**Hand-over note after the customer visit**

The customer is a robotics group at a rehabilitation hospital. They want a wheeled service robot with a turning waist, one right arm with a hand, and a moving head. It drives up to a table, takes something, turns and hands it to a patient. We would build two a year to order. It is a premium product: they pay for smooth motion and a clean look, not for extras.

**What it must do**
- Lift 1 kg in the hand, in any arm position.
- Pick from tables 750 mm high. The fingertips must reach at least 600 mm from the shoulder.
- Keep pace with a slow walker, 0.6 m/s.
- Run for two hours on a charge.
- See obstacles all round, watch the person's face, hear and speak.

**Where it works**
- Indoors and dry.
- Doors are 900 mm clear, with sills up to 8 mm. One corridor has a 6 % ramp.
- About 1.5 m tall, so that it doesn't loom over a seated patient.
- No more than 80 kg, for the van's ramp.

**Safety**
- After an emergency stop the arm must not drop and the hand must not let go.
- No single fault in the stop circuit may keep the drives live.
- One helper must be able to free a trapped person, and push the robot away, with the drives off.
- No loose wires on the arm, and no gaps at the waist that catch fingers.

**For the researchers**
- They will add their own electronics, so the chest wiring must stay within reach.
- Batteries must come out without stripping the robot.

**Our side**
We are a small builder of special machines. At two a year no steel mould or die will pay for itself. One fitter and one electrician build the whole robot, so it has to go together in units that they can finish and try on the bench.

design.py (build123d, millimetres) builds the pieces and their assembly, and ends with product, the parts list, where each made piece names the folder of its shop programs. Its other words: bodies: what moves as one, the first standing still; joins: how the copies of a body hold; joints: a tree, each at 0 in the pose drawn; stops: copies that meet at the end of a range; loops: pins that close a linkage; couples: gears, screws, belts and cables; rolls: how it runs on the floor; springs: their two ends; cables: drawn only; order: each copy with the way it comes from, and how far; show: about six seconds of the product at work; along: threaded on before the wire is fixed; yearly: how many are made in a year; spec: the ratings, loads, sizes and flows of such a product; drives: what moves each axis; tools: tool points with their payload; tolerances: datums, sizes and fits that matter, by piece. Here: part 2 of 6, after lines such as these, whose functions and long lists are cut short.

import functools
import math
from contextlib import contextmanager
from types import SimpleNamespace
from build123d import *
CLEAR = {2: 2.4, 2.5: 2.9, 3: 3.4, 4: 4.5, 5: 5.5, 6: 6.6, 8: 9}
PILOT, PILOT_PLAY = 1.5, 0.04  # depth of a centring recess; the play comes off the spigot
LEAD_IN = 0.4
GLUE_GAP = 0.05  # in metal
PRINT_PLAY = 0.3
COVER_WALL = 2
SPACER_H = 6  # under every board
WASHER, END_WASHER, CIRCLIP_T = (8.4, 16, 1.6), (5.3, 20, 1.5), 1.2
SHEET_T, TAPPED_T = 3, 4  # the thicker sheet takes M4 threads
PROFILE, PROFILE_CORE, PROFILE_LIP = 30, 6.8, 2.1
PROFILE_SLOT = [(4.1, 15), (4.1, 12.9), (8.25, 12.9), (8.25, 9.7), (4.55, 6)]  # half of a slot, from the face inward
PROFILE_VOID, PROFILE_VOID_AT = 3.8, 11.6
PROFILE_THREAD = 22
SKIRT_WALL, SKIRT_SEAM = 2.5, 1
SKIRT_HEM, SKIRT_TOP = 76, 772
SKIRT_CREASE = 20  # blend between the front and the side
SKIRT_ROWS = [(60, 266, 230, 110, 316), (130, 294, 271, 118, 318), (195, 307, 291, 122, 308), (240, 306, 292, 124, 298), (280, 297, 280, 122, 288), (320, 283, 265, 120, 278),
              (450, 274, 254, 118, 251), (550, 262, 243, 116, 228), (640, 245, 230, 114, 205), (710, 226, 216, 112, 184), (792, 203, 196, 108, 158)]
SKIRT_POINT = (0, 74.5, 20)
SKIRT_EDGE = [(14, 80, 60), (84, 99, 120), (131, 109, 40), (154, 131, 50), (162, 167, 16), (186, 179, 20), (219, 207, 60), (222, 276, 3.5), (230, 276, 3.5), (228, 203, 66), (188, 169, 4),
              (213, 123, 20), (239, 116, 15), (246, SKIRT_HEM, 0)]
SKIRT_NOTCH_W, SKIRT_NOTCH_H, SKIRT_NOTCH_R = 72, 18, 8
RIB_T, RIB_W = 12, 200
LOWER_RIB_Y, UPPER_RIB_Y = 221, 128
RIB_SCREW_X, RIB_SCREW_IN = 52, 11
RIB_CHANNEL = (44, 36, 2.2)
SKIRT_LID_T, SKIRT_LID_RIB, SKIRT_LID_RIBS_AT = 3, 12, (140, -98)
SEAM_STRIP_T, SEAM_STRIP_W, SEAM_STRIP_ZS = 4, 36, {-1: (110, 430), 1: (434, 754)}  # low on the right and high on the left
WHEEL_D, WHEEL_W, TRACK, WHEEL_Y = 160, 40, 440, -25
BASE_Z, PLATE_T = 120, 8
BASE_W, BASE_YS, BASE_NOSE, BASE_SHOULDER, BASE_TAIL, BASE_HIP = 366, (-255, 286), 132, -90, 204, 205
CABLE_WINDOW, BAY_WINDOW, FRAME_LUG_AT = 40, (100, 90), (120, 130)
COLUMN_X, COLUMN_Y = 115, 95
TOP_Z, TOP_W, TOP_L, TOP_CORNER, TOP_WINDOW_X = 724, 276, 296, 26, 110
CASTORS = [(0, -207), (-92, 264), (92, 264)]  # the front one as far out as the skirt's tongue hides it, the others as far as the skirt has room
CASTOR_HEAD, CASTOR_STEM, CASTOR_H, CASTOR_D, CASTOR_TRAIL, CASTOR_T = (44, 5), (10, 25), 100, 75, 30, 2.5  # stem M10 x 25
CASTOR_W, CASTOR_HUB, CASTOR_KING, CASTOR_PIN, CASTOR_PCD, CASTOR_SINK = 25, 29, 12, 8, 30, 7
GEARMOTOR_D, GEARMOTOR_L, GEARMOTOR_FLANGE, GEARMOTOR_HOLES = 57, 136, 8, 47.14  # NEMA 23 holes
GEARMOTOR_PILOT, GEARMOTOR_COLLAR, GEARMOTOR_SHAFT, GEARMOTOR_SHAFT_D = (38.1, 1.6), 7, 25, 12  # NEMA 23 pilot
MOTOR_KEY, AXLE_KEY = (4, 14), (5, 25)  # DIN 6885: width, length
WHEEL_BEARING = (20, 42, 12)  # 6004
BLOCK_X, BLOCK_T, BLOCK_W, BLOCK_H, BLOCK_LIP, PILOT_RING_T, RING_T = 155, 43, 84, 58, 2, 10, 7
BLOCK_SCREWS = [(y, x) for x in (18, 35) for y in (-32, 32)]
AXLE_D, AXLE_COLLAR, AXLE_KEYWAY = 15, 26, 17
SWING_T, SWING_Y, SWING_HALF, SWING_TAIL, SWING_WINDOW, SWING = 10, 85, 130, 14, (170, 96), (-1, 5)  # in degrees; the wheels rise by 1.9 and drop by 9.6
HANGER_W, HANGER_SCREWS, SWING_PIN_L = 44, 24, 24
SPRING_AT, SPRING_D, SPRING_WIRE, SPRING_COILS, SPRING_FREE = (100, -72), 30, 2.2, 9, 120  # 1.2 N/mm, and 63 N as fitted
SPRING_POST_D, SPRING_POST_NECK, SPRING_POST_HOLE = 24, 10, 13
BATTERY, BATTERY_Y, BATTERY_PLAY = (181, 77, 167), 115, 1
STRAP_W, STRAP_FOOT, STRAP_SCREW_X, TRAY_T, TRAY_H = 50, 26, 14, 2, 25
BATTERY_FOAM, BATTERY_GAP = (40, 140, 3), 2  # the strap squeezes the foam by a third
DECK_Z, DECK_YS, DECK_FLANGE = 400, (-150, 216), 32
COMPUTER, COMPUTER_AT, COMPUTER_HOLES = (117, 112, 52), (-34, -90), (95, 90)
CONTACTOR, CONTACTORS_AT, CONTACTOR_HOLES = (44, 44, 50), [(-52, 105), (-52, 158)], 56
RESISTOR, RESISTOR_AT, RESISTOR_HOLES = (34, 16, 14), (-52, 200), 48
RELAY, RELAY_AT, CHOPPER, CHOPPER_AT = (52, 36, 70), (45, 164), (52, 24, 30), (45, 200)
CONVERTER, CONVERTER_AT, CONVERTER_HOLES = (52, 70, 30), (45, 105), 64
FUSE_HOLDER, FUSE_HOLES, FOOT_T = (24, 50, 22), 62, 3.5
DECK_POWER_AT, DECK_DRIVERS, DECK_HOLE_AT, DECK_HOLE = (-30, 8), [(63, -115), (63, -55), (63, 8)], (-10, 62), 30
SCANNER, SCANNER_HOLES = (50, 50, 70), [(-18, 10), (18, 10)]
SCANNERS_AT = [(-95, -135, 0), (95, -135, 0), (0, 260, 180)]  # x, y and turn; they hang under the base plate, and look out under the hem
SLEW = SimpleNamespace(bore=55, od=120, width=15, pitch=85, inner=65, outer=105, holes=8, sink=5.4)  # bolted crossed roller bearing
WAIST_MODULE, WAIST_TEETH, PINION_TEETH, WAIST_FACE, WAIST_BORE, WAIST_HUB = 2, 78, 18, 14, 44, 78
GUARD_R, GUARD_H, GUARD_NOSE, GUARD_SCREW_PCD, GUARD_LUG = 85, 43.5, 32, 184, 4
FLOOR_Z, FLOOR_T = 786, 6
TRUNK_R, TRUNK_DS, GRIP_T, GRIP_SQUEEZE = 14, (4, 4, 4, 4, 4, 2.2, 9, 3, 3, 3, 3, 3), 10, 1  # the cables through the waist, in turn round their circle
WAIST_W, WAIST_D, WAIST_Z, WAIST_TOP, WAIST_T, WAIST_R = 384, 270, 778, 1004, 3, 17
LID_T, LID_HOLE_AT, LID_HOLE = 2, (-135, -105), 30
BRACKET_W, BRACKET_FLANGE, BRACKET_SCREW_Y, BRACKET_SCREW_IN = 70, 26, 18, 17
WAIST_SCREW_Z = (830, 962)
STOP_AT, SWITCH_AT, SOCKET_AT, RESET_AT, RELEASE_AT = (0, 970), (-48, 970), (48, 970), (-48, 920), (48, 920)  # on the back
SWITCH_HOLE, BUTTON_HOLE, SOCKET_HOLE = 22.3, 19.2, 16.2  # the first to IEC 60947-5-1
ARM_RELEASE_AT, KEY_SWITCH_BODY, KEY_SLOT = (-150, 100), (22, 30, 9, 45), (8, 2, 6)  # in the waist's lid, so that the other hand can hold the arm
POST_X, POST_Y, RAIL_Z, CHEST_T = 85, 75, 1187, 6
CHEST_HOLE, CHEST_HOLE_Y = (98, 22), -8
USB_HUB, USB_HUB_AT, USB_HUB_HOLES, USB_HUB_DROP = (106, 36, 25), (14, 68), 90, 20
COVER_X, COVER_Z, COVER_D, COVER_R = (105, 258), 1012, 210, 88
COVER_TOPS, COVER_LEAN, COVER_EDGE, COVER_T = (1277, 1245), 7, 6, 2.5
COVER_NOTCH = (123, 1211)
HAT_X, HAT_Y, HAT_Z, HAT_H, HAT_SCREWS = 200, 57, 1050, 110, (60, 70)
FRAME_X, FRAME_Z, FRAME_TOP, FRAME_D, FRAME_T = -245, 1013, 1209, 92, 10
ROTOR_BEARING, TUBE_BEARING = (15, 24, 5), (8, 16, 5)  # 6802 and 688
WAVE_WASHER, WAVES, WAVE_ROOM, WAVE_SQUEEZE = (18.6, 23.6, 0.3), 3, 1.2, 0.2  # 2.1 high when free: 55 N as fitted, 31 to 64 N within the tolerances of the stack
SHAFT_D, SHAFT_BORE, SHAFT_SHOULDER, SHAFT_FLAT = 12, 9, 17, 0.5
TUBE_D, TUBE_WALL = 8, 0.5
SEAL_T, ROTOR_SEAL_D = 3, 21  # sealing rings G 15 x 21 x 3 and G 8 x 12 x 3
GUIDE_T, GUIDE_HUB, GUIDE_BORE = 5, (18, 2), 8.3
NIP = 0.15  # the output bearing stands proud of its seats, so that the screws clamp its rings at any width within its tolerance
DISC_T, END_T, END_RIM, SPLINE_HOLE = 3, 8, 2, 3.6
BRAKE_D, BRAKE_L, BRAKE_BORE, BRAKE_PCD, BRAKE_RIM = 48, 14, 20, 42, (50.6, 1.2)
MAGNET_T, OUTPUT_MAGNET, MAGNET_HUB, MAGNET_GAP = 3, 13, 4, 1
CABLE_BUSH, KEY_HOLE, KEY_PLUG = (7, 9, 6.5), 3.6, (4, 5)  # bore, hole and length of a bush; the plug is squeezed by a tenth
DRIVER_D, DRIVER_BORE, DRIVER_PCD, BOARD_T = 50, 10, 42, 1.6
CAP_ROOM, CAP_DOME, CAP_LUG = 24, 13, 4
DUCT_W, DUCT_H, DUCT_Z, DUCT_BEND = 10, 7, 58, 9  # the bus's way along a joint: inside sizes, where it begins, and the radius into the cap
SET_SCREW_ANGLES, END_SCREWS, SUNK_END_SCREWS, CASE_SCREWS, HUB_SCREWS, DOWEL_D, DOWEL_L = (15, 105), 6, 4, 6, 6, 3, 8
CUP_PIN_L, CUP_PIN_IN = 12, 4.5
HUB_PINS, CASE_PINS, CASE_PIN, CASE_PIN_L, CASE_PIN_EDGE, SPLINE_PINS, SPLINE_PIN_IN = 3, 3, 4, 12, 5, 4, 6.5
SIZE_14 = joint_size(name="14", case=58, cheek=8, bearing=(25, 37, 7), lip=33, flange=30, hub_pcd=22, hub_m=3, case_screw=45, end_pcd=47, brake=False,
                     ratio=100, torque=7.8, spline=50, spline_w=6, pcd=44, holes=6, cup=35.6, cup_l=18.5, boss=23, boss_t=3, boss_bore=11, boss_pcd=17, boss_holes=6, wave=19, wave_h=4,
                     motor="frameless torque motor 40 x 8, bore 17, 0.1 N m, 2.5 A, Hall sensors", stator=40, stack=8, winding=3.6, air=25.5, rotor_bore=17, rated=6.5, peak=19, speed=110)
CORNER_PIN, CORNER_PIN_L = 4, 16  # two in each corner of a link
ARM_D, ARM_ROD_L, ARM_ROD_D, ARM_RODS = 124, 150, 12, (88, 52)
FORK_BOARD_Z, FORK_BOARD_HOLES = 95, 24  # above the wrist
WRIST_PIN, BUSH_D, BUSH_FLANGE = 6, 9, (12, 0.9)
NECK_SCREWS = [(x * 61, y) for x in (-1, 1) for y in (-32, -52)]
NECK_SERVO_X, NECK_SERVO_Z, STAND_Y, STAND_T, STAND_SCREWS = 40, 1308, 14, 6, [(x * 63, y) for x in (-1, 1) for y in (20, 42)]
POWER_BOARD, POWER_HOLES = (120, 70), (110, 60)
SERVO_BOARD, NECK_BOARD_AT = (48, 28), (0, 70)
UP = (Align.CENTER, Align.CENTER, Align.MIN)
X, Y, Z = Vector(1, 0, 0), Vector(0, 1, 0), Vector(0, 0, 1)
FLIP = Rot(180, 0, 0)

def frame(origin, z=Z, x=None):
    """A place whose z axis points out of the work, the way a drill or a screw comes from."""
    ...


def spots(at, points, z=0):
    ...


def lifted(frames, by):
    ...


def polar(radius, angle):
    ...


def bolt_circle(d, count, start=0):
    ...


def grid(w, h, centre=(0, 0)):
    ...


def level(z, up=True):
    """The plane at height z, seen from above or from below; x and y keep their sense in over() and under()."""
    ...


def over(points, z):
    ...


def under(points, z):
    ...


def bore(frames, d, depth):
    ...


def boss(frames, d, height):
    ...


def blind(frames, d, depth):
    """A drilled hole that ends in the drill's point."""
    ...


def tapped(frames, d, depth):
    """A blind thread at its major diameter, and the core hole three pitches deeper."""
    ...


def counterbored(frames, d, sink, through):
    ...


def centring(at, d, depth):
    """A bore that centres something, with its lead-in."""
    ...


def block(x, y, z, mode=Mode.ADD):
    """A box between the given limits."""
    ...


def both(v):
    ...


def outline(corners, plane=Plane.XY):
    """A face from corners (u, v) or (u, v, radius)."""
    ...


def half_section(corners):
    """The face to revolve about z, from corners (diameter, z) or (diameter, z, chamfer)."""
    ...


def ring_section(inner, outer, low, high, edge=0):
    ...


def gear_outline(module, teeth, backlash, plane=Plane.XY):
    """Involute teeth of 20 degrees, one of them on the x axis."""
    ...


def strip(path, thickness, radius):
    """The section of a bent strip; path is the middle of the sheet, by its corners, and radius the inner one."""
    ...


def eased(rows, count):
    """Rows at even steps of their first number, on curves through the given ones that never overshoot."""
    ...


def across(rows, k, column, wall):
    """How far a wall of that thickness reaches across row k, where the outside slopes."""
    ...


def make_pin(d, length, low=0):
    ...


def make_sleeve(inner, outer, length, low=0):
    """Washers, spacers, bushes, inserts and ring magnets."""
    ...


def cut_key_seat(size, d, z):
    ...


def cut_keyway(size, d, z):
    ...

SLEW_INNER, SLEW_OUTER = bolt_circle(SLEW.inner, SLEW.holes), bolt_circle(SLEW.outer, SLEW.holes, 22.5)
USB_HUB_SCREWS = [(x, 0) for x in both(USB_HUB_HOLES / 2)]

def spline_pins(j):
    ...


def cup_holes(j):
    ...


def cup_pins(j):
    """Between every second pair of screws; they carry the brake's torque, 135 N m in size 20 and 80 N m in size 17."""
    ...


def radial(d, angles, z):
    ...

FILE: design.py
def make_windings(j):
    """Both end windings, and the board of Hall sensors on the upper one."""
    with BuildPart() as windings:
        for low in (-j.winding, j.stack):
            revolve(ring_section(j.air + 2.6, j.stator - 4.4, low, low + j.winding, 0.6), Axis.Z)
        revolve(ring_section(j.air + 1, j.stator - 5, j.stack + j.winding, j.stack + j.winding + 1.2), Axis.Z, 170)
    return windings.part


def make_rotor(j):
    d = j.air - (1.2 if j.stator > 40 else 0.8)
    with BuildPart() as rotor:
        revolve(ring_section(j.rotor_bore, d, -2, j.stack + 2), Axis.Z)
        with Locations((0, 0, -2)):
            with PolarLocations(d / 2, 20 if j.stator > 40 else 14):
                Box(3, 0.5, j.stack + 4, align=UP, mode=Mode.SUBTRACT)  # between the magnets
    return rotor.part


MAGNET_SCREW = radial(OUTPUT_MAGNET, [90], MAGNET_T + MAGNET_HUB / 2)


def make_output_magnet():
    """On a hub with a set screw, so that it comes off when the driver is changed."""
    with BuildPart() as magnet:
        add(make_sleeve(TUBE_D, OUTPUT_MAGNET, MAGNET_T + MAGNET_HUB))
        bore(MAGNET_SCREW, 2, OUTPUT_MAGNET / 2)
    return magnet.part


DRIVER_HOLES, BRAKE_HOLES = bolt_circle(DRIVER_PCD, 3, 90), bolt_circle(BRAKE_PCD, 3, 60)


def make_wave_washer():
    """It lies on z = 0, and is drawn a little into both faces that it presses on."""
    inner, outer, t = WAVE_WASHER
    rise = (WAVE_ROOM - t) / 2 + WAVE_SQUEEZE
    edges = [Edge.make_spline([Vector(*polar(d / 2, a), rise * (1 + math.cos(math.radians(WAVES * a))) - WAVE_SQUEEZE) for a in range(0, 360, 10)], periodic=True) for d in (inner, outer)]
    with BuildPart() as washer:
        add(Solid.extrude(Face.make_surface_from_curves(*edges), Z * t))
    return washer.part


def make_brake_body():
    """Flange, armature and coil."""
    flange = BRAKE_D - PILOT_PLAY
    with BuildPart() as body:
        revolve(half_section([(BRAKE_BORE, 0), (flange, 0), (flange, 1.5), (BRAKE_D - 1, 1.5), (BRAKE_D - 1, 5), (BRAKE_D, 5), (BRAKE_D, BRAKE_L, 0.5), (BRAKE_BORE, BRAKE_L), (BRAKE_BORE, 3.6), (36, 3.6), (36, 1.5),
                              (BRAKE_BORE, 1.5)]), Axis.Z)
        bore(over(BRAKE_HOLES, BRAKE_L), 3.2, BRAKE_L)
    return body.part


def make_brake_disc():
    with BuildPart() as disc:
        revolve(half_section([(0, 0.5), (18, 0.5), (18, 1.55), (35, 1.55), (35, 3.55), (18, 3.55), (18, 9), (0, 9)]), Axis.Z)
        with BuildSketch():
            Circle(SHAFT_D / 2)
            with Locations((SHAFT_D / 2 - SHAFT_FLAT + 0.02, 0)):
                Rectangle(2, SHAFT_D, align=(Align.MIN, Align.CENTER), mode=Mode.SUBTRACT)
        extrude(amount=9, mode=Mode.SUBTRACT)
    return disc.part


# ================================================================ skirt
def skirt_section(z, side, x, y, front, past):
    """Half of the plan at height z: two sides, two creases and the front. The sides run on past the seam."""
    seam, crease, middle = Vector(side, 0, z), Vector(x, -y, z), Vector(0, -front, z)
    flank, brow = Vector(side - 0.35 * (side - x), -y / 2, z), Vector(0.55 * x, -front, z)
    behind, ahead = (crease + (p - crease).normalized() * SKIRT_CREASE for p in (flank, brow))
    seam += (seam - flank).normalized() * past
    arcs = [(seam, flank, behind), (behind, crease, ahead), (ahead, brow, middle)]
    arcs += [[Vector(-p.X, p.Y, p.Z) for p in reversed(arc)] for arc in reversed(arcs)]
    return Wire([*(Edge.make_bezier(*arc) for arc in arcs), Edge.make_line(arcs[-1][-1], seam)])


@functools.cache
def skirt_body(wall=0, past=0):
    """The front half as a solid, or with a wall the room inside it."""
    rows = eased(SKIRT_ROWS, 28)
    return Solid.make_loft([skirt_section(z, side - across(rows, k, 1, wall), x - 0.9 * across(rows, k, 2, wall), y - 0.6 * across(rows, k, 2, wall), front - across(rows, k, 4, wall), past)
                            for k, (z, side, x, y, front) in enumerate(rows)])


def skirt_trim():
    """The skirt's edges, seen from the front."""
    wide = max(row[1] for row in SKIRT_ROWS) + 10
    half = [*SKIRT_EDGE, (wide, SKIRT_HEM, 0), (wide, SKIRT_TOP, 0), (SKIRT_NOTCH_W / 2, SKIRT_TOP, 0)]
    return outline([SKIRT_POINT, *half, (0, SKIRT_TOP - SKIRT_NOTCH_H, SKIRT_NOTCH_R), *[(-x, z, r) for x, z, r in reversed(half)]], Plane.XZ.offset(SKIRT_SEAM / 2))


def make_skirt():
    with BuildPart() as skirt:
        add(skirt_body())
        add(skirt_body(SKIRT_WALL, 2), mode=Mode.SUBTRACT)
        extrude(skirt_trim(), 400, dir=-Y, mode=Mode.INTERSECT)
    return skirt.part


def seam_strip(side):
    """Half of it is glued into a skirt half, and half lies under the other one's edge. Each seam has one from either half, so that neither edge can step in or out."""
    low, high = SEAM_STRIP_ZS[side]
    with BuildPart() as lap:
        block((0, side * 400), (0, -SEAM_STRIP_W / 2), (low, high))
        add(skirt_body(SKIRT_WALL + 0.15, 2), mode=Mode.INTERSECT)
        add(skirt_body(SKIRT_WALL + SEAM_STRIP_T, 4), mode=Mode.SUBTRACT)
        mirror(about=Plane.XZ)
    return lap.part


def make_right_seam_strip():
    return seam_strip(-1)


def make_left_seam_strip():
    return seam_strip(1)


def rib_screws(y):
    return [(x, -y - RIB_SCREW_IN) for x in both(RIB_SCREW_X)]


def make_rib(y, z, screwed_from):
    """Glued into a skirt half; it takes the screws from a plate of the frame."""
    with BuildPart() as rib:
        block(both(RIB_W / 2), (-y, -400), (z, z + RIB_T))
        add(skirt_body(SKIRT_WALL + 0.15), mode=Mode.INTERSECT)
        bore(over(rib_screws(y), z + RIB_T), 5, RIB_T)  # for inserts M4
        if screwed_from < 0:
            bore(over([(x, -y - 46) for x in (-45, 0, 45)], z + RIB_T), 36, RIB_T)
            block(both(RIB_CHANNEL[0] / 2), (-y, -y - RIB_CHANNEL[1]), (z, z + RIB_CHANNEL[2]), Mode.SUBTRACT)  # over the heads of the rear scanner's screws
    return rib.part


BASE_TOP, TOP_FACE = BASE_Z + PLATE_T, TOP_Z + PLATE_T


def make_lower_rib():
    return make_rib(LOWER_RIB_Y, BASE_TOP, -1)


def make_upper_rib():
    return make_rib(UPPER_RIB_Y, TOP_Z - RIB_T, 1)


def skirt_lid(side):
    """A quarter of the skirt's top. It keeps fingers from between the rim and the turning waist."""
    with BuildPart() as lid:
        block((side * SKIRT_SEAM / 2, side * 400), (-SKIRT_SEAM / 2, -400), (SKIRT_TOP - SKIRT_LID_T, SKIRT_TOP))
        (x, y), deep = SKIRT_LID_RIBS_AT, (SKIRT_TOP - SKIRT_LID_RIB, SKIRT_TOP)
        block((side * x, side * (x + SKIRT_LID_T)), (-SKIRT_SEAM / 2, -400), deep)
        block((side * (GUARD_NOSE + 2), side * 400), (y, y - SKIRT_LID_T), deep)
        add(skirt_body(SKIRT_WALL + 0.15), mode=Mode.INTERSECT)
        bore([level(SKIRT_TOP)], 2 * GUARD_R + 4, SKIRT_LID_T)
        block(both(GUARD_NOSE + 2), (0, -PINION_Y - GUARD_NOSE - 2), (TOP_Z, SKIRT_TOP), Mode.SUBTRACT)  # for the guard's nose
        bore(over(rib_screws(UPPER_RIB_Y), SKIRT_TOP), 8, SKIRT_LID_T)  # for the key
    return lid.part


def make_right_skirt_lid():
    return skirt_lid(-1)


def make_left_skirt_lid():
    return skirt_lid(1)


# ================================================================ base
COLUMNS = grid(2 * COLUMN_X, 2 * COLUMN_Y)
CASTOR_HOLES = bolt_circle(CASTOR_PCD, 3, 30)
CASTOR_SCREWS = [(x + u, y + v) for x, y in CASTORS for u, v in CASTOR_HOLES]
WHEEL_BLOCK_SCREWS = [(side * (BLOCK_X + x), WHEEL_Y + y) for side in (-1, 1) for y, x in BLOCK_SCREWS]
BAY_Y = BATTERY[1] + BATTERY_PLAY
BATTERY_POSTS = [(x, -BAY_Y - ARM_ROD_D / 2) for x in both(STRAP_SCREW_X)]
STRAP_SCREWS = [(x, BAY_Y + STRAP_FOOT - 8) for x in both(STRAP_SCREW_X)]
BASE_WINDOWS = [(x, 40) for x in both(150)]
HANGER_X = SWING_HALF + BUSH_FLANGE[1] + 0.1
HANGER_TOP_SCREWS = grid(2 * HANGER_X + SWING_T, HANGER_SCREWS, (0, SWING_Y))
SPRINGS_AT = [(x, SPRING_AT[1]) for x in both(SPRING_AT[0])]
SCANNER_FEET = [Pos(x, y, BASE_Z) * Rot(0, 0, turn) * Rot(0, 180, 0) for x, y, turn in SCANNERS_AT]
SCANNER_SCREWS = [(f.position.X, f.position.Y) for foot in SCANNER_FEET for f in spots(foot, SCANNER_HOLES)]


def cut_corners(w, h, corner):
    quarter = [(w / 2, h / 2 - corner, 12), (w / 2 - corner, h / 2, 12)]
    half = quarter + [(-x, y, r) for x, y, r in reversed(quarter)]
    return half + [(-x, -y, r) for x, y, r in half]


def on_both_halves(points):
    return points + [(-x, -y) for x, y in points]


def make_base_plate():
    half = [(BASE_NOSE / 2, BASE_YS[0], 12), (BASE_W / 2, BASE_SHOULDER, 12), (BASE_W / 2, BASE_HIP, 12), (BASE_TAIL / 2, BASE_YS[1], 12)]
    with BuildPart() as plate:
        with BuildSketch():
            add(outline(half + [(-x, y, r) for x, y, r in reversed(half)]))
            with Locations((0, BATTERY_Y)):
                RectangleRounded(*BAY_WINDOW, 20, mode=Mode.SUBTRACT)  # the tray covers it
        extrude(amount=PLATE_T, dir=Z)
        bore(over(COLUMNS, PLATE_T), CLEAR[8], PLATE_T)
        bore(over(HANGER_TOP_SCREWS + SPRINGS_AT, PLATE_T), CLEAR[5], PLATE_T)
        bore(over(SCANNER_SCREWS, PLATE_T), CLEAR[3], PLATE_T)
        bore(over(CASTOR_SCREWS, PLATE_T), 5, PLATE_T)
        bore(over(CASTORS, PLATE_T), CASTOR_STEM[0] + 1, PLATE_T)
        bore(over(shifted(BATTERY_POSTS, (0, BATTERY_Y)), PLATE_T), CLEAR[5], PLATE_T)
        bore(over([*shifted(STRAP_SCREWS, (0, BATTERY_Y)), FRAME_LUG_AT], PLATE_T), 5, PLATE_T)
        bore(over(on_both_halves(rib_screws(LOWER_RIB_Y)), PLATE_T), CLEAR[4], PLATE_T)
        bore(over(BASE_WINDOWS, PLATE_T), CABLE_WINDOW, PLATE_T)  # for the wheel motors' cables
    return plate.part


def make_castor_block():
    height = BASE_Z - CASTOR_H
    with BuildPart() as seat:
        revolve(half_section([(CASTOR_STEM[0], 0), (CASTOR_HEAD[0], 0, LEAD_IN), (CASTOR_HEAD[0], height, LEAD_IN), (CASTOR_STEM[0], height)]), Axis.Z)  # tapped for the castor's stem M10
        counterbored(under(CASTOR_HOLES, 0), 5, CASTOR_SINK, height)
    return seat.part


BLOCK_HALF = BLOCK_H / 2
INNER_BEARING_Z = PILOT_RING_T
OUTER_BEARING_Z = INNER_BEARING_Z + WHEEL_BEARING[2] + RING_T
WHEEL_Z = (TRACK - WHEEL_W) / 2 - BLOCK_X
AXLE_END, AXLE_KEY_Z = WHEEL_Z + WHEEL_W - 6.5, WHEEL_Z + 17


def make_wheel_block():
    """The motor's flange lies on z = 0, the wheel toward +z, the swing plate on the -y side."""
    with BuildPart() as body:
        with BuildSketch():
            RectangleRounded(BLOCK_W, 2 * BLOCK_HALF, 3)
        extrude(amount=BLOCK_T)
        centring(FLIP, WHEEL_BEARING[1], BLOCK_T - BLOCK_LIP)
        bore([level(BLOCK_T)], 36, BLOCK_LIP)
        tapped(under(grid(GEARMOTOR_HOLES, GEARMOTOR_HOLES), 0), 4, 10)
        tapped([frame((x, -BLOCK_HALF, z), -Y) for x, z in BLOCK_SCREWS], 6, 14)
    return body.part


def make_spacer_ring():
    with BuildPart() as ring:
        revolve(ring_section(36, WHEEL_BEARING[1] - 0.1, 0, RING_T, LEAD_IN), Axis.Z)
    return ring.part


def make_pilot_ring():
    """It centres the motor's NEMA 23 pilot in the bearings' seat, and the flange holds it against the outer rings."""
    with BuildPart() as ring:
        revolve(ring_section(GEARMOTOR_PILOT[0] + PILOT_PLAY, WHEEL_BEARING[1] - PILOT_PLAY, 0, PILOT_RING_T, LEAD_IN), Axis.Z)
    return ring.part


# Both driven wheels stand on one plate, which swings about a line behind them. Two soft springs and its own weight press it down with 270 N at the wheels, 220 to 280 N over its travel:
# that follows a sill of 10 or the foot of a ramp of 1 in 12. Its upper stop is close, and it can't roll against the base, so the wheels still carry the arm's side load.
SWING_TOP = WHEEL_D / 2 - BLOCK_HALF
SWING_Z, SPRING_L = SWING_TOP - SWING_T / 2, BASE_Z - SWING_TOP
SWING_PINS = [frame((side * SWING_HALF, SWING_Y, SWING_Z), side * X, side * Y) for side in (-1, 1)]
SWING_PIN_IN = SWING_PIN_L - SWING_T - (HANGER_X - SWING_HALF)
HANGER_H = BASE_Z - SWING_Z


def make_swing_plate():
    front, middle = SPRING_AT[1] - SPRING_D / 2 - 3, WHEEL_Y + BLOCK_W / 2
    half = [(SWING_HALF - 10, front, 8), (BLOCK_X, WHEEL_Y - BLOCK_W / 2, 8), (BLOCK_X + BLOCK_T, WHEEL_Y - BLOCK_W / 2, 4), (BLOCK_X + BLOCK_T, middle, 4), (SWING_HALF, middle, 10), (SWING_HALF, SWING_Y + SWING_TAIL, 4)]
    with BuildPart() as plate:
        with BuildSketch(Plane.XY.offset(SWING_TOP)):
            add(outline(half + [(-x, y, r) for x, y, r in reversed(half)]))
            with Locations((0, (front + SWING_Y + SWING_TAIL) / 2)):
                RectangleRounded(*SWING_WINDOW, 20, mode=Mode.SUBTRACT)
        extrude(amount=-SWING_T)
        bore(over(WHEEL_BLOCK_SCREWS, SWING_TOP), CLEAR[6], SWING_T)
        bore(over(SPRINGS_AT, SWING_TOP), SPRING_POST_HOLE, SWING_T)
        blind(SWING_PINS, WRIST_PIN - 0.02, SWING_PIN_IN + 1)
    return plate.part


def make_hanger():
    """The swing plate's pin lies along z; the base plate is on the +y side."""
    with BuildPart() as hanger:
        extrude(outline([(-12, -12, 10), (12, -12, 10), (HANGER_W / 2, HANGER_H - 20, 20), (HANGER_W / 2, HANGER_H), (-HANGER_W / 2, HANGER_H), (-HANGER_W / 2, HANGER_H - 20, 20)]), SWING_T, dir=Z)
        bore([level(SWING_T)], BUSH_D, SWING_T)
        tapped([frame((x, HANGER_H, SWING_T / 2), Y) for x in both(HANGER_SCREWS / 2)], 5, 14)
    return hanger.part


def make_hanger_bush():
    return make_bush(SWING_T)


def swing_stop(d, end):
    """How far from the plate's middle a face of that diameter lies, if the plate meets it at that end of its swing."""
    turn = math.radians(abs(end))
    return round((SWING_T / 2 + (SWING_Y - SPRING_AT[1] + d / 2) * math.sin(turn)) / math.cos(turn), 1)


SPRING_POST_END = SWING_Z - swing_stop(END_WASHER[1], SWING[1])


def make_spring_post():
    """It guides a spring. Its shoulder stops the swing plate on the way up, and the washer on its end on the way down."""
    shoulder = SWING_Z + swing_stop(SPRING_POST_D - 2 * LEAD_IN, SWING[0])
    with BuildPart() as post:
        revolve(half_section([(0, SPRING_POST_END), (SPRING_POST_NECK, SPRING_POST_END, LEAD_IN), (SPRING_POST_NECK, shoulder), (SPRING_POST_D, shoulder, LEAD_IN), (SPRING_POST_D, BASE_Z, LEAD_IN), (0, BASE_Z)]), Axis.Z)
        tapped([level(BASE_Z), level(SPRING_POST_END, False)], 5, 14)
    return post.part


def make_swing_spring():
    return make_sleeve(SPRING_D - 2 * SPRING_WIRE, SPRING_D, SPRING_L)


def make_axle():
    journal, collar_z, end = WHEEL_BEARING[0] + 0.01, BLOCK_T - BLOCK_LIP, GEARMOTOR_COLLAR
    with BuildPart() as axle:
        revolve(half_section([(0, end), (journal, end, LEAD_IN), (journal, INNER_BEARING_Z - 1.3), (19, INNER_BEARING_Z - 1.3), (19, INNER_BEARING_Z), (journal, INNER_BEARING_Z), (journal, collar_z),  # groove DIN 471
                              (AXLE_COLLAR, collar_z), (AXLE_COLLAR, WHEEL_Z), (AXLE_D - 0.02, WHEEL_Z), (AXLE_D - 0.02, AXLE_END, 0.6), (0, AXLE_END)]), Axis.Z)
        blind(under([(0, 0)], end), GEARMOTOR_SHAFT_D, 24)
        cut_keyway(MOTOR_KEY, GEARMOTOR_SHAFT_D, (end, end + AXLE_KEYWAY))
        cut_key_seat(AXLE_KEY, AXLE_D, AXLE_KEY_Z)
        tapped([level(AXLE_END)], 5, 12)
    return axle.part


def profile_section():
    side = [*PROFILE_SLOT[::-1], (PROFILE / 2, PROFILE / 2, 2), *[(y, x) for x, y in PROFILE_SLOT]]
    turns = (lambda x, y: (x, y), lambda x, y: (y, -x), lambda x, y: (-x, -y), lambda x, y: (-y, x))
    with BuildSketch() as section:
        add(outline([(*turn(*c[:2]), *c[2:]) for turn in turns for c in side][::-1]))
        Circle(PROFILE_CORE / 2, mode=Mode.SUBTRACT)
        with GridLocations(2 * PROFILE_VOID_AT, 2 * PROFILE_VOID_AT, 2, 2):
            Circle(PROFILE_VOID / 2, mode=Mode.SUBTRACT)
    return section.sketch


def make_upright(length):
    with BuildPart() as upright:
        extrude(profile_section(), length, dir=Z)
        bore([level(length), level(0, False)], 8, PROFILE_THREAD)
    return upright.part


def make_column():
    return make_upright(TOP_Z - BASE_TOP)


# Bent strips lie with their bends along z: the path of the sheet's middle, its thickness, the inner radius, and where it begins and ends.
TRAY_X = BATTERY[0] / 2 + TRAY_T * 1.5 + 0.3
TRAY = ([(-TRAY_X, TRAY_H), (-TRAY_X, TRAY_T / 2), (TRAY_X, TRAY_T / 2), (TRAY_X, TRAY_H)], TRAY_T, TRAY_T, both(BAY_Y + STRAP_FOOT))
STRAP_Y, STRAP_TOP = BAY_Y + TAPPED_T / 2, BATTERY[2] + BATTERY_GAP + TAPPED_T
STRAP = ([(-BAY_Y - STRAP_FOOT, TAPPED_T / 2), (-STRAP_Y, TAPPED_T / 2), (-STRAP_Y, STRAP_TOP - TAPPED_T / 2), (BAY_Y + ARM_ROD_D + 3, STRAP_TOP - TAPPED_T / 2)], TAPPED_T, TAPPED_T, both(STRAP_W / 2))
DECK_X = COLUMN_X - PROFILE / 2 - TAPPED_T / 2
DECK = ([(-DECK_X, -DECK_FLANGE), (-DECK_X, -TAPPED_T / 2), (DECK_X, -TAPPED_T / 2), (DECK_X, -DECK_FLANGE)], TAPPED_T, TAPPED_T, (-DECK_YS[1], -DECK_YS[0]))
LAID = Rot(90, 0, 0)  # lays a strip down, so that its y points up
PLAN = LAID.inverse()  # from the plan of a strip that is laid down to the strip's own axes


def bent(shape):
    path, thickness, radius, (low, high) = shape
    extrude(strip(path, thickness, radius).moved(Pos(0, 0, low)), high - low, dir=Z)


def make_battery_tray():
    with BuildPart() as tray:
        bent(TRAY)
        bore(spots(PLAN, STRAP_SCREWS + BATTERY_POSTS, TRAY_T), CLEAR[5], TRAY_T)
    return tray.part


FUSE_SCREWS = [(0, y) for y in both(FUSE_HOLES / 2)]


def make_battery_strap():
    """From the tray behind the batteries, over them, to two posts in front; with it off, they slide out at the back."""
    plan = PLAN * Rot(0, 0, 90)
    with BuildPart() as strap:
        bent(STRAP)
        bore(spots(plan, STRAP_SCREWS, TAPPED_T) + spots(plan, BATTERY_POSTS, STRAP_TOP), CLEAR[5], TAPPED_T)
        bore(spots(plan, FUSE_SCREWS, STRAP_TOP), 4, TAPPED_T)
    return strap.part


BATTERY_POST_L = STRAP_TOP - TAPPED_T


def make_battery_post():
    with BuildPart() as post:
        add(make_pin(ARM_ROD_D, BATTERY_POST_L))
        tapped([level(BATTERY_POST_L), level(0, False)], 5, 14)
    return post.part


def shifted(points, centre):
    return [(x + centre[0], y + centre[1]) for x, y in points]


DECK_SCREWS = [frame((side * (DECK_X - TAPPED_T / 2), y, -20), -side * X) for side in (-1, 1) for y in both(COLUMN_Y)]
DECK_UNITS = [*(("Contactor", at, CONTACTOR_HOLES) for at in CONTACTORS_AT), ("Precharge resistor", RESISTOR_AT, RESISTOR_HOLES),
              ("Converter", CONVERTER_AT, CONVERTER_HOLES), ("Safety relay", RELAY_AT, CONVERTER_HOLES), ("Brake chopper", CHOPPER_AT, CONVERTER_HOLES)]
DECK_UNIT_SCREWS = [(x + side, y) for _, (x, y), holes in DECK_UNITS for side in both(holes / 2)]


def make_deck():
    with BuildPart() as deck:
        bent(DECK)
        bore([PLAN * f for f in DECK_SCREWS], CLEAR[6], TAPPED_T)
        bore(spots(PLAN, grid(*COMPUTER_HOLES, COMPUTER_AT)), CLEAR[3], TAPPED_T)
        bore(spots(PLAN, grid(*POWER_HOLES, DECK_POWER_AT) + [p for centre in DECK_DRIVERS for p in shifted(DRIVER_HOLES, centre)]), 3, TAPPED_T)
        bore(spots(PLAN, DECK_UNIT_SCREWS), 4, TAPPED_T)
        bore(spots(PLAN, [DECK_HOLE_AT]), DECK_HOLE, TAPPED_T)
    return deck.part


PINION_Y = WAIST_MODULE * (WAIST_TEETH + PINION_TEETH) / 2
SLEW_Z = TOP_FACE - PILOT
GUARD_SCREWS = bolt_circle(GUARD_SCREW_PCD, 4, 45)
TOP_WINDOWS = [(x, 0) for x in both(TOP_WINDOW_X)]


def make_top_plate():
    with BuildPart() as plate:
        extrude(outline(cut_corners(TOP_W, TOP_L, TOP_CORNER)), PLATE_T)
        centring(level(PLATE_T), SLEW.od, PILOT)
        bore([level(PLATE_T)], SLEW.pitch + 7, PLATE_T)
        bore(over(SLEW_OUTER, PLATE_T), 5, PLATE_T)
        bore(over(COLUMNS, PLATE_T), CLEAR[8], PLATE_T)
        bore(over([(0, PINION_Y)], PLATE_T), GEARMOTOR_D - 0.5, PLATE_T)
        bore(over(grid(GEARMOTOR_HOLES, GEARMOTOR_HOLES, (0, PINION_Y)), PLATE_T), 4, PLATE_T)
        bore(over(on_both_halves(rib_screws(UPPER_RIB_Y)), PLATE_T), CLEAR[4], PLATE_T)
        bore(over(TOP_WINDOWS, PLATE_T), CABLE_WINDOW, PLATE_T)
        bore(over(GUARD_SCREWS, PLATE_T), 4, PLATE_T)
    return plate.part


# ================================================================ waist and chest
WAIST_WHEEL_H = FLOOR_Z - SLEW_Z - SLEW.width
WAIST_BACKLASH = 0.1


def make_waist_wheel():
    """It stands on the bearing's inner ring, and carries the floor plate."""
    spigot = SLEW.bore - PILOT_PLAY
    with BuildPart() as wheel:
        extrude(gear_outline(WAIST_MODULE, WAIST_TEETH, WAIST_BACKLASH, Plane.XY.offset(PILOT)), WAIST_FACE)
        revolve(half_section([(0, -4), (spigot, -4, LEAD_IN), (spigot, 0), (WAIST_HUB, 0), (WAIST_HUB, WAIST_WHEEL_H), (spigot, WAIST_WHEEL_H), (spigot, WAIST_WHEEL_H + 4, LEAD_IN), (0, WAIST_WHEEL_H + 4)]), Axis.Z)
        Hole(WAIST_BORE / 2)
        bore(over(SLEW_INNER, WAIST_WHEEL_H), CLEAR[5], WAIST_WHEEL_H)
    return wheel.part


TRUNK_PLACES = bolt_circle(2 * TRUNK_R, len(TRUNK_DS))
GRIP_Z = FLOOR_Z + 4 - GRIP_T

def make_cable_grip():
    """Each cable is pushed into its notch; the waist wheel's bore squeezes them shut, and the cables coil below."""
    with BuildPart() as grip:
        with BuildSketch():
            Circle((WAIST_BORE + GRIP_SQUEEZE) / 2)
            for k, d in enumerate(TRUNK_DS):
                with Locations(Rot(0, 0, k * 360 / len(TRUNK_DS)) * Pos(TRUNK_R, 0)):
                    Circle(d / 2, mode=Mode.SUBTRACT)
                    Rectangle(WAIST_BORE / 2, 0.65 * d, align=(Align.MIN, Align.CENTER), mode=Mode.SUBTRACT)
        extrude(amount=GRIP_T)
    return grip.part


PINION_W = GEARMOTOR_SHAFT - GEARMOTOR_COLLAR + 0.5


def make_waist_pinion():
    with BuildPart() as pinion:
        extrude(gear_outline(WAIST_MODULE, PINION_TEETH, WAIST_BACKLASH), PINION_W)
        Hole(GEARMOTOR_SHAFT_D / 2)
        cut_keyway(MOTOR_KEY, GEARMOTOR_SHAFT_D, (0, PINION_W))
    return pinion.part


def make_gear_guard():
    """It stands on the top plate, over the waist's wheel and pinion; its second nose closes the front lids."""
    with BuildPart() as guard:
        with BuildSketch():
            with PolarLocations(GUARD_SCREW_PCD / 2 - 5, 4, 45):
                SlotCenterToCenter(10, 14)
        extrude(amount=GUARD_LUG)
        for wall, mode in ((0, Mode.ADD), (COVER_WALL, Mode.SUBTRACT)):
            half = GUARD_NOSE - wall
            extrude(lobe(GUARD_R - wall, [(x * half, y * (PINION_Y + half), 6 - wall) for x, y in ((-1, -1), (1, -1), (1, 1), (-1, 1))], Plane.XY), GUARD_H - wall, dir=Z, mode=mode)
        bore([level(GUARD_H)], WAIST_HUB + 3, COVER_WALL)
        bore(over(GUARD_SCREWS, GUARD_LUG), CLEAR[4], GUARD_LUG)
    return guard.part


POSTS = grid(2 * POST_X, 2 * POST_Y)
FLOOR_TOP, CHEST_Z = FLOOR_Z + FLOOR_T, RAIL_Z + PROFILE
CHEST_TOP, CHEST_W, CHEST_D = CHEST_Z + CHEST_T, 2 * POST_X + PROFILE, 2 * POST_Y + PROFILE
WAIST_INSIDE = WAIST_W / 2 - WAIST_T
BRACKET_SCREWS = grid(2 * (WAIST_INSIDE - BRACKET_SCREW_IN), 2 * BRACKET_SCREW_Y)


def make_floor_plate():
    with BuildPart() as plate:
        with BuildSketch():
            RectangleRounded(2 * WAIST_INSIDE - 6, WAIST_D - 2 * WAIST_T - 2, WAIST_R)
            with Locations(*[(x, 0) for x in both(128)]):
                RectangleRounded(50, 200, 12, mode=Mode.SUBTRACT)
            with Locations(*[(0, y) for y in both(85)]):
                RectangleRounded(110, 56, 12, mode=Mode.SUBTRACT)
        extrude(amount=FLOOR_T)
        centring(FLIP, SLEW.bore, FLOOR_T)
        bore(over(SLEW_INNER, FLOOR_T), CLEAR[5], FLOOR_T)
        bore(over(POSTS, FLOOR_T), CLEAR[8], FLOOR_T)
        bore(over(BRACKET_SCREWS, FLOOR_T), CLEAR[4], FLOOR_T)
    return plate.part


def make_post():
    return make_upright(RAIL_Z - FLOOR_TOP)


def make_rail():
    with BuildPart() as rail:
        extrude(profile_section(), CHEST_D / 2, both=True)
        bore([frame((0, PROFILE / 2, z), Y) for z in both(POST_Y)], CLEAR[8], PROFILE)
    return rail.part


LID_Z = WAIST_TOP - LID_T
SIDE_X = WAIST_INSIDE - TAPPED_T / 2
SIDE_BRACKET = ([(WAIST_INSIDE - BRACKET_FLANGE, FLOOR_TOP + TAPPED_T / 2), (SIDE_X, FLOOR_TOP + TAPPED_T / 2), (SIDE_X, LID_Z - TAPPED_T / 2), (WAIST_INSIDE - BRACKET_FLANGE, LID_Z - TAPPED_T / 2)], TAPPED_T, TAPPED_T, both(BRACKET_W / 2))


def waist_screws(x, y):
    return [frame((x, y, z), X if x > 0 else -X) for z in WAIST_SCREW_Z]


def make_side_bracket():
    with BuildPart() as bracket:
        bent(SIDE_BRACKET)
        for z in (FLOOR_TOP + TAPPED_T, LID_Z):
            bore(spots(PLAN, BRACKET_SCREWS[2:], z), 4, TAPPED_T)
        bore([PLAN * f for y in both(BRACKET_SCREW_Y) for f in waist_screws(WAIST_INSIDE, y)], 4, TAPPED_T)
    return bracket.part


def make_waist_lid():
    with BuildPart() as lid:
        with BuildSketch():
            RectangleRounded(2 * WAIST_INSIDE - 1, WAIST_D - 2 * WAIST_T - 1, WAIST_R)
            RectangleRounded(CHEST_W + 2, CHEST_D + 2, 2, mode=Mode.SUBTRACT)
        extrude(amount=LID_T)
        bore(over(BRACKET_SCREWS, LID_T), CLEAR[4], LID_T)
        bore(over([LID_HOLE_AT], LID_T), LID_HOLE, LID_T)  # for the cables of the shoulder's board
        bore(over([ARM_RELEASE_AT], LID_T), SWITCH_HOLE, LID_T)
    return lid.part


WAIST_MID = ((WAIST_W - WAIST_T) / 2, (WAIST_D - WAIST_T) / 2)
WAIST_COVER = ([(-WAIST_MID[0], -0.5), (-WAIST_MID[0], -WAIST_MID[1]), (WAIST_MID[0], -WAIST_MID[1]), (WAIST_MID[0], -0.5)], WAIST_T, WAIST_R, (WAIST_Z, WAIST_TOP))
COVER_SCREWS = [f for x in both(WAIST_W / 2) for f in waist_screws(x, -BRACKET_SCREW_Y)]


def waist_panel(at):
    return frame((at[0], -WAIST_D / 2, at[1]), -Y)


def make_waist_front():
    with BuildPart() as cover:
        bent(WAIST_COVER)
        bore(COVER_SCREWS, CLEAR[4], WAIST_T)
    return cover.part


def make_waist_back():
    with BuildPart() as cover:
        add(make_waist_front())
        for at, d in ((STOP_AT, SWITCH_HOLE), (SWITCH_AT, SWITCH_HOLE), (SOCKET_AT, SOCKET_HOLE), (RESET_AT, BUTTON_HOLE), (RELEASE_AT, SWITCH_HOLE)):
            bore([waist_panel(at)], d, WAIST_T)
    return cover.part


SERVO_BOARD_HOLES = [(x, 0) for x in both(FORK_BOARD_HOLES / 2)]


def make_chest_plate():
    with BuildPart() as plate:
        with BuildSketch():
            RectangleRounded(CHEST_W, CHEST_D + 4, 3)
            with Locations((0, CHEST_HOLE_Y)):
                SlotOverall(*CHEST_HOLE, mode=Mode.SUBTRACT)
        extrude(amount=CHEST_T)
        bore(over(POSTS, CHEST_T), CLEAR[8], CHEST_T)
        bore(over(NECK_SCREWS + shifted(USB_HUB_SCREWS, USB_HUB_AT), CHEST_T), CLEAR[3], CHEST_T)
        bore(over(STAND_SCREWS, CHEST_T), 4, CHEST_T)
        bore(over(shifted(SERVO_BOARD_HOLES, NECK_BOARD_AT), CHEST_T), 3, CHEST_T)
    return plate.part


HAT_FOOT = CHEST_W / 2 + SHEET_T / 2
HAT = ([(HAT_FOOT, -CHEST_D / 2), (HAT_FOOT, -HAT_Y), (HAT_X - SHEET_T / 2, -HAT_Y), (HAT_X - SHEET_T / 2, HAT_Y), (HAT_FOOT, HAT_Y), (HAT_FOOT, CHEST_D / 2)], SHEET_T, SHEET_T, (HAT_Z, HAT_Z + HAT_H))
HAT_POST_SCREWS = [frame((CHEST_W / 2 + SHEET_T, y, z), X) for y, z in grid(2 * POST_Y, HAT_SCREWS[1], (0, HAT_Z + HAT_H / 2))]
HAT_COVER_SCREWS = [frame((HAT_X, y, z), -X) for y, z in grid(*HAT_SCREWS, (0, HAT_Z + HAT_H / 2))]


def make_cover_bracket():
    with BuildPart() as bracket:
        bent(HAT)
        bore(HAT_POST_SCREWS, CLEAR[6], SHEET_T)
        bore(lifted(HAT_COVER_SCREWS, SHEET_T), CLEAR[4], SHEET_T)
    return bracket.part


def shoulder_cover_body(wall):
    """Arched from front to back, its top falling and its outer face leaning out; with a wall, the room inside."""
    def arch(x, top, plane):
        low, y, r = COVER_Z - 5 * bool(wall), COVER_D / 2 - wall, COVER_R - wall
        return outline([(-y, low), (y, low), (y, top - wall, r), (-y, top - wall, r)], plane.offset(x))
    fall = (COVER_TOPS[0] - COVER_TOPS[1]) / (COVER_X[1] - COVER_X[0])
    past = 5 * bool(wall)
    with BuildPart() as body:
        loft([arch(COVER_X[0] - past, COVER_TOPS[0] + past * fall, Plane.YZ), arch(COVER_X[1] + 5, COVER_TOPS[1] - 5 * fall, Plane.YZ)], ruled=True)
        split(bisect_by=Plane((COVER_X[1] - COVER_LEAN - wall, 0, COVER_Z), z_dir=(COVER_TOPS[1] - COVER_Z, 0, -COVER_LEAN)), keep=Keep.BOTTOM)
        rim = body.faces().sort_by(Axis.X)[-1].edges().sort_by(Axis.Z)[1:]
        fillet(rim, COVER_EDGE - wall)
    return body.part


def make_shoulder_cover():
    with BuildPart() as cover:
        add(shoulder_cover_body(0))
        add(shoulder_cover_body(COVER_T), mode=Mode.SUBTRACT)
        block((0, COVER_NOTCH[0]), (-COVER_D, 0), (0, COVER_NOTCH[1]), Mode.SUBTRACT)
        for f in HAT_COVER_SCREWS:
            reach = COVER_X[1] - HAT_X - COVER_LEAN * (COVER_TOPS[1] - f.position.Z) / (COVER_TOPS[1] - COVER_Z) - COVER_T / 2
            boss([f], 16, reach)
        bore(HAT_COVER_SCREWS, 5, 9.5)  # for inserts M4
    return cover.part


# ================================================================ arm joints
def case_holes(j):
    return bolt_circle(j.pcd, CASE_SCREWS)


def end_holes(j):
    return bolt_circle(j.end_pcd, END_SCREWS) if j.brake else bolt_circle(j.end_pcd, SUNK_END_SCREWS, 45)


def hub_holes(j):
    return bolt_circle(j.hub_pcd, HUB_SCREWS)


def hub_pins(j):
    """Hardened; under the brake's torque alone they are sheared with 410 MPa in size 20 and 340 MPa in size 17."""
    return bolt_circle(j.hub_pcd, HUB_PINS, 180 / HUB_SCREWS)


def case_pins(j):
    """They take the brake's torque from the gear case into its cheek, with 105 MPa in size 20 and 73 MPa in size 17."""
    return bolt_circle(j.case - 2 * CASE_PIN_EDGE, CASE_PINS, 180 / CASE_SCREWS)


def make_gear_case(j):
    _, od, width = j.bearing
    mouth, room = j.spline_z + j.spline_w / 2 - 0.25, j.cup + 2
    with BuildPart() as case:
        revolve(half_section([(od, NIP, LEAD_IN), (j.case - PILOT_PLAY, NIP, LEAD_IN), (j.case - PILOT_PLAY, mouth, LEAD_IN), (j.spline, mouth, LEAD_IN), (j.spline, j.spline_z), (room, j.spline_z, LEAD_IN),
                              (room, width + 2), (j.lip, width + 2), (j.lip, width), (od, width)]), Axis.Z)
        bore(under(case_holes(j), 0), SPLINE_HOLE, j.spline_z)
        if j.brake:
            blind(under(case_pins(j), NIP), CASE_PIN - 0.02, CASE_PIN_L / 2 + 1)
            blind(over(spline_pins(j), j.spline_z), DOWEL_D - 0.02, SPLINE_PIN_IN + 1)
    return case.part


def make_output_hub(j):
    journal, flange, end = j.bearing[0] + 0.01, j.flange - PILOT_PLAY, j.bearing[2] - PILOT
    with BuildPart() as hub:
        revolve(half_section([(TUBE_D + 0.1, j.hub_z, 1), (flange, j.hub_z, LEAD_IN), (flange, 0), (journal, 0), (journal, end, LEAD_IN), (TUBE_D + 0.1, end)]), Axis.Z)
        tapped(under(hub_holes(j), j.hub_z), j.hub_m, 6 + 1.5 * (j.hub_m - 3))
        blind(under(hub_pins(j), j.hub_z), DOWEL_D - 0.02, DOWEL_L / 2 + 1)
        tapped(over(cup_holes(j), end), 3, 7)
        blind(over(cup_pins(j), end), DOWEL_D - 0.02, CUP_PIN_IN + 1)
    return hub.part


def make_clamp_disc(j):
    """It clamps the bearing's inner ring to the hub, and centres the flexspline."""
    d, _, width = j.bearing
    with BuildPart() as disc:
        revolve(half_section([(TUBE_D + 0.5, width - PILOT + NIP), (d - PILOT_PLAY, width - PILOT + NIP, 0.3), (d - PILOT_PLAY, width), (j.flange, width), (j.flange, j.cup_z - 1), (j.boss, j.cup_z - 1), (j.boss, j.cup_z),
                              (j.boss_bore - PILOT_PLAY, j.cup_z), (j.boss_bore - PILOT_PLAY, j.cup_z + 2, 0.3), (TUBE_D + 0.5, j.cup_z + 2)]), Axis.Z)
        bore(over(cup_holes(j), j.cup_z), CLEAR[3], DISC_T + PILOT)
        bore(over(cup_pins(j), j.cup_z), DOWEL_D + 0.01, DISC_T + PILOT)
    return disc.part


def make_motor_case(j):
    mouth, spigot, seat = j.spline_z + j.spline_w / 2 + 0.25, j.case - 2 * END_RIM - PILOT_PLAY, ROTOR_BEARING[1]
    floor, relief = j.front_z + ROTOR_BEARING[2], j.stator - 2.4
    with BuildPart() as case:
        revolve(half_section([(j.spline, mouth, LEAD_IN), (j.case, mouth, LEAD_IN), (j.case, j.end_z - END_RIM - 0.2, LEAD_IN), (spigot, j.end_z - END_RIM - 0.2), (spigot, j.end_z, LEAD_IN), (j.stator, j.end_z, LEAD_IN),
                              (j.stator, j.stack_z), (relief, j.stack_z), (relief, floor), (seat, floor, LEAD_IN), (seat, j.front_z), (ROTOR_SEAL_D, j.front_z), (ROTOR_SEAL_D, j.wave_z + 0.5, 0.3),
                              (j.cup + 1, j.wave_z + 0.5), (j.cup + 1, j.top_z), (j.spline, j.top_z)]), Axis.Z)
        tapped(under(case_holes(j), j.top_z), 3, 9)
        tapped(over(end_holes(j), j.end_z), 3, 7)
        bore(radial(j.case + 2, SET_SCREW_ANGLES, j.key_z), KEY_HOLE, j.case / 2 - 10)  # for the key of the set screws
    return case.part


def lead_radius(j):
    return 24.5 if j.brake else 18.5


def make_end_plate(j):
    """The rear bearing slides in its seat, against the wave washer. A rim centres the brake; without a brake, the tube guide lies on the plate and covers its screws."""
    seat, rim, floor = ROTOR_BEARING[1], j.case - 2 * END_RIM, j.end_z + ROTOR_BEARING[2] + WAVE_ROOM
    top = j.brake_z + BRAKE_RIM[1]
    with BuildPart() as plate:
        revolve(half_section([(rim, j.end_z - END_RIM, LEAD_IN), (j.case, j.end_z - END_RIM, LEAD_IN), (j.case, j.brake_z, LEAD_IN), (BRAKE_BORE, j.brake_z, 0.3), (BRAKE_BORE, floor),
                              (seat, floor), (seat, j.end_z, LEAD_IN), (rim, j.end_z)]), Axis.Z)
        if j.brake:
            revolve(half_section([(BRAKE_D, j.brake_z), (BRAKE_RIM[0], j.brake_z), (BRAKE_RIM[0], top, 0.2), (BRAKE_D, top, 0.2)]), Axis.Z)
            bore(over(end_holes(j), j.brake_z), CLEAR[3], END_T)
        else:
            counterbored(over(end_holes(j), j.brake_z), 3, 3.2, END_T)
        bore(over(BRAKE_HOLES, j.brake_z), 3, END_T)
        bore(over([polar(lead_radius(j), 270)], top), CABLE_BUSH[1], top - j.end_z)  # for the motor's leads
    return plate.part


def make_rotor_shaft(j):
    """Its nose leaves room for a seal in the wave generator's bore."""
    journal, seat, low = ROTOR_BEARING[0] + 0.01, j.rotor_bore - GLUE_GAP, j.stack_z - 2
    nose, floor, rear, d = j.spline_z + SEAL_T + 0.5, j.front_z + ROTOR_BEARING[2], j.end_z + ROTOR_BEARING[2], SHAFT_D - 0.03
    end = j.brake_z + 9.5 if j.brake else rear
    step = [(seat, low + j.stack + 4, LEAD_IN), (SHAFT_SHOULDER, low + j.stack + 4), (SHAFT_SHOULDER, j.end_z)] if seat > SHAFT_SHOULDER else [(seat, j.end_z)]
    with BuildPart() as shaft:
        revolve(half_section([(SHAFT_BORE, nose), (d, nose, 0.3), (d, j.wave_z), (journal, j.wave_z, 0.3), (journal, floor), (SHAFT_SHOULDER, floor), (SHAFT_SHOULDER, low - 1.5), (j.rotor_bore + 2.5, low - 1.5),
                              (j.rotor_bore + 2.5, low), (seat, low), *step, (journal, j.end_z), (journal, rear, 0.3), *[(d, rear), (d, end, 0.3)] * j.brake, (SHAFT_BORE, end)]), Axis.Z)
        if j.brake:
            block((SHAFT_D / 2 - SHAFT_FLAT, SHAFT_D), both(SHAFT_D), (j.brake_z, end), Mode.SUBTRACT)
    return shaft.part


def make_tube_guide():
    """It is centred in the brake's bore, or the end plate's. The seat of the cable tube's bearing and the driver's pilot lie on one axis, and so keep the magnet in the middle of the board."""
    _, seat, width = TUBE_BEARING
    (hub, hub_h), spigot, pilot = GUIDE_HUB, BRAKE_BORE - PILOT_PLAY, DRIVER_BORE - PILOT_PLAY
    floor, top = width - PILOT, GUIDE_T + SPACER_H + BOARD_T
    with BuildPart() as guide:
        revolve(half_section([(seat, -PILOT, LEAD_IN), (spigot, -PILOT, 0.3), (spigot, 0), (BRAKE_D, 0, LEAD_IN), (BRAKE_D, GUIDE_T, LEAD_IN), (hub, GUIDE_T), (hub, GUIDE_T + hub_h, LEAD_IN), (pilot, GUIDE_T + hub_h),
                              (pilot, top, 0.2), (GUIDE_BORE, top), (GUIDE_BORE, floor + 0.5), (seat - 2, floor + 0.5), (seat - 2, floor), (seat, floor)]), Axis.Z)
        bore(over(BRAKE_HOLES, GUIDE_T), CLEAR[3], GUIDE_T)
        bore(over(DRIVER_HOLES, GUIDE_T), 3, GUIDE_T)
        bore(over([polar(lead_radius(SIZE_14), 270)], GUIDE_T), CABLE_BUSH[1], GUIDE_T)  # for the leads of the motor that has no brake
    return guide.part


def make_cable_tube(j):
    """It turns with the output, and keeps the cable off the fast rotor. Its far end is ground for its bearing and the magnet."""
    inside, journal, low = TUBE_D - 2 * TUBE_WALL, TUBE_D - GLUE_GAP, j.hub_z + 2
    with BuildPart() as tube:
        revolve(half_section([(inside, low), (TUBE_D, low), (TUBE_D, j.journal_z), (journal, j.journal_z), (journal, j.tube_z), (inside, j.tube_z)]), Axis.Z)
    return tube.part


def make_driver_board():
    with BuildPart() as board:
        Cylinder(DRIVER_D / 2, BOARD_T, align=UP)
        Hole(DRIVER_BORE / 2)
        bore(over(DRIVER_HOLES, BOARD_T), 3.2, BOARD_T)
    return board.part


def make_board(size, holes):
    with BuildPart() as board:
        Box(*size, BOARD_T, align=UP)
        bore(over(holes, BOARD_T), 3.2, BOARD_T)
    return board.part


def make_power_board():
    return make_board(POWER_BOARD, grid(*POWER_HOLES))


def make_servo_board():
    return make_board(SERVO_BOARD, SERVO_BOARD_HOLES)


def dome_section(radius, low, shoulder, rise):
    """A cylinder from low to shoulder, closed by a half ellipse; to revolve about z."""
    with BuildSketch(Plane.XZ) as sketch:
        with Locations((0, shoulder)):
            Ellipse(radius, rise)
            Rectangle(radius, rise, align=(Align.MIN, Align.MIN), mode=Mode.INTERSECT)
            if low < shoulder:
                Rectangle(radius, shoulder - low, align=(Align.MIN, Align.MAX))
    return sketch.sketch


def duct(j, wall):
    """The bus's channel, on the -x side of a joint, grown by that wall."""
    out, top = j.case / 2 + DUCT_H + wall, j.cap_z + DUCT_H / 2 + wall
    with BuildPart() as body:
        extrude(outline([(-out, DUCT_Z), (0, DUCT_Z), (0, top), (-out, top, DUCT_BEND + wall)], Plane.XZ), DUCT_W / 2 + wall, both=True)
        if wall:
            fillet([e for e in body.edges().filter_by(Plane.XZ) if e.center().X < -1 and e.center().Z > DUCT_Z + 1], wall)
    return body.part


def duct_notch(j, at, low):
    """In a cover that lies round the joint at that place, from that height on: the cap's duct slides into it."""
    with Locations(at * Pos(0, 0, low)):
        Box(j.case / 2 + DUCT_H + COVER_WALL + 0.5, DUCT_W + 2 * COVER_WALL + 1, j.cap_z, align=(Align.MAX, Align.CENTER, Align.MIN), mode=Mode.SUBTRACT)


def make_joint_cap(j):
    """Its duct lies along the motor case and ends inside the link's cover, so that the arm carries no core in the open. It slides on over the plugged cores."""
    lugs, shoulder = end_holes(j)[::2], j.cap_z - 4
    with BuildPart() as cap:
        revolve(dome_section(j.case / 2, j.brake_z, shoulder, CAP_DOME), Axis.Z)
        add(duct(j, COVER_WALL))
        bore([level(j.brake_z)], j.case + 2 * PRINT_PLAY, j.brake_z)
        revolve(dome_section(j.case / 2 - COVER_WALL, j.brake_z + CAP_LUG, shoulder, CAP_DOME - COVER_WALL), Axis.Z, mode=Mode.SUBTRACT)
        add(duct(j, 0), mode=Mode.SUBTRACT)
        bore([level(j.brake_z + CAP_LUG)], BRAKE_RIM[0] + 2 * PRINT_PLAY, CAP_LUG)
        bore(over(end_holes(j)[1::2], j.brake_z + CAP_LUG), 6.4, CAP_LUG)  # round the end plate's own screws
        bore(over([polar(lead_radius(j), 270)], j.brake_z + CAP_LUG), 9, CAP_LUG)
        bore(over(lugs, j.brake_z + CAP_LUG), CLEAR[3], CAP_LUG)
        bore(over(lugs, shoulder + CAP_DOME), 6.2, shoulder + CAP_DOME - j.brake_z - CAP_LUG)
    return cap.part


# ================================================================ arm links
def joint_seat(j, at):
    """In a cheek, for the joint at that place: its pilot, the way for its hub, its screws and its dowels."""
    front = at * level(PILOT - j.cheek, False)
    centring(at * level(PILOT), j.case, PILOT)
    bore([front], j.lip, j.cheek)
    counterbored(spots(front, case_holes(j)), 3, 3.2, j.cheek)
    if j.brake:
        bore(spots(at, case_pins(j)), CASE_PIN + 0.03, j.cheek)


def hub_seat(j, at):
    """In a plate as thick as the cheek, for the hub of the joint at that place: pilot, dowels, cable hole and screws."""
    back = j.hub_z + PILOT - j.cheek
    centring(at * level(j.hub_z + PILOT), j.flange, PILOT)
    bore([at * level(back, False)], CABLE_BUSH[1], j.cheek)
    bore([at * f for f in under(hub_pins(j), back)], DOWEL_D + 0.03, j.cheek)
    counterbored([at * f for f in under(hub_holes(j), back)], j.hub_m, j.hub_m + 0.2, j.cheek)


def pin_seats(places):
    """In the edge of a plate, for the dowels of a link's corner; the places lie in the joint face."""
    blind(places, CORNER_PIN - 0.02, CORNER_PIN_L / 2 + 1)


def pin_holes(places, thickness):
    """In the plate that lies on that edge."""
    bore(lifted(places, thickness), CORNER_PIN + 0.01, thickness)


def seat_z(j):
    """From the face of the driven plate to the front of the gear case."""
    return -j.hub_z - PILOT


# The shoulder frame lies in the robot's own axes.
ROOT_X = -CHEST_W / 2 - FRAME_T
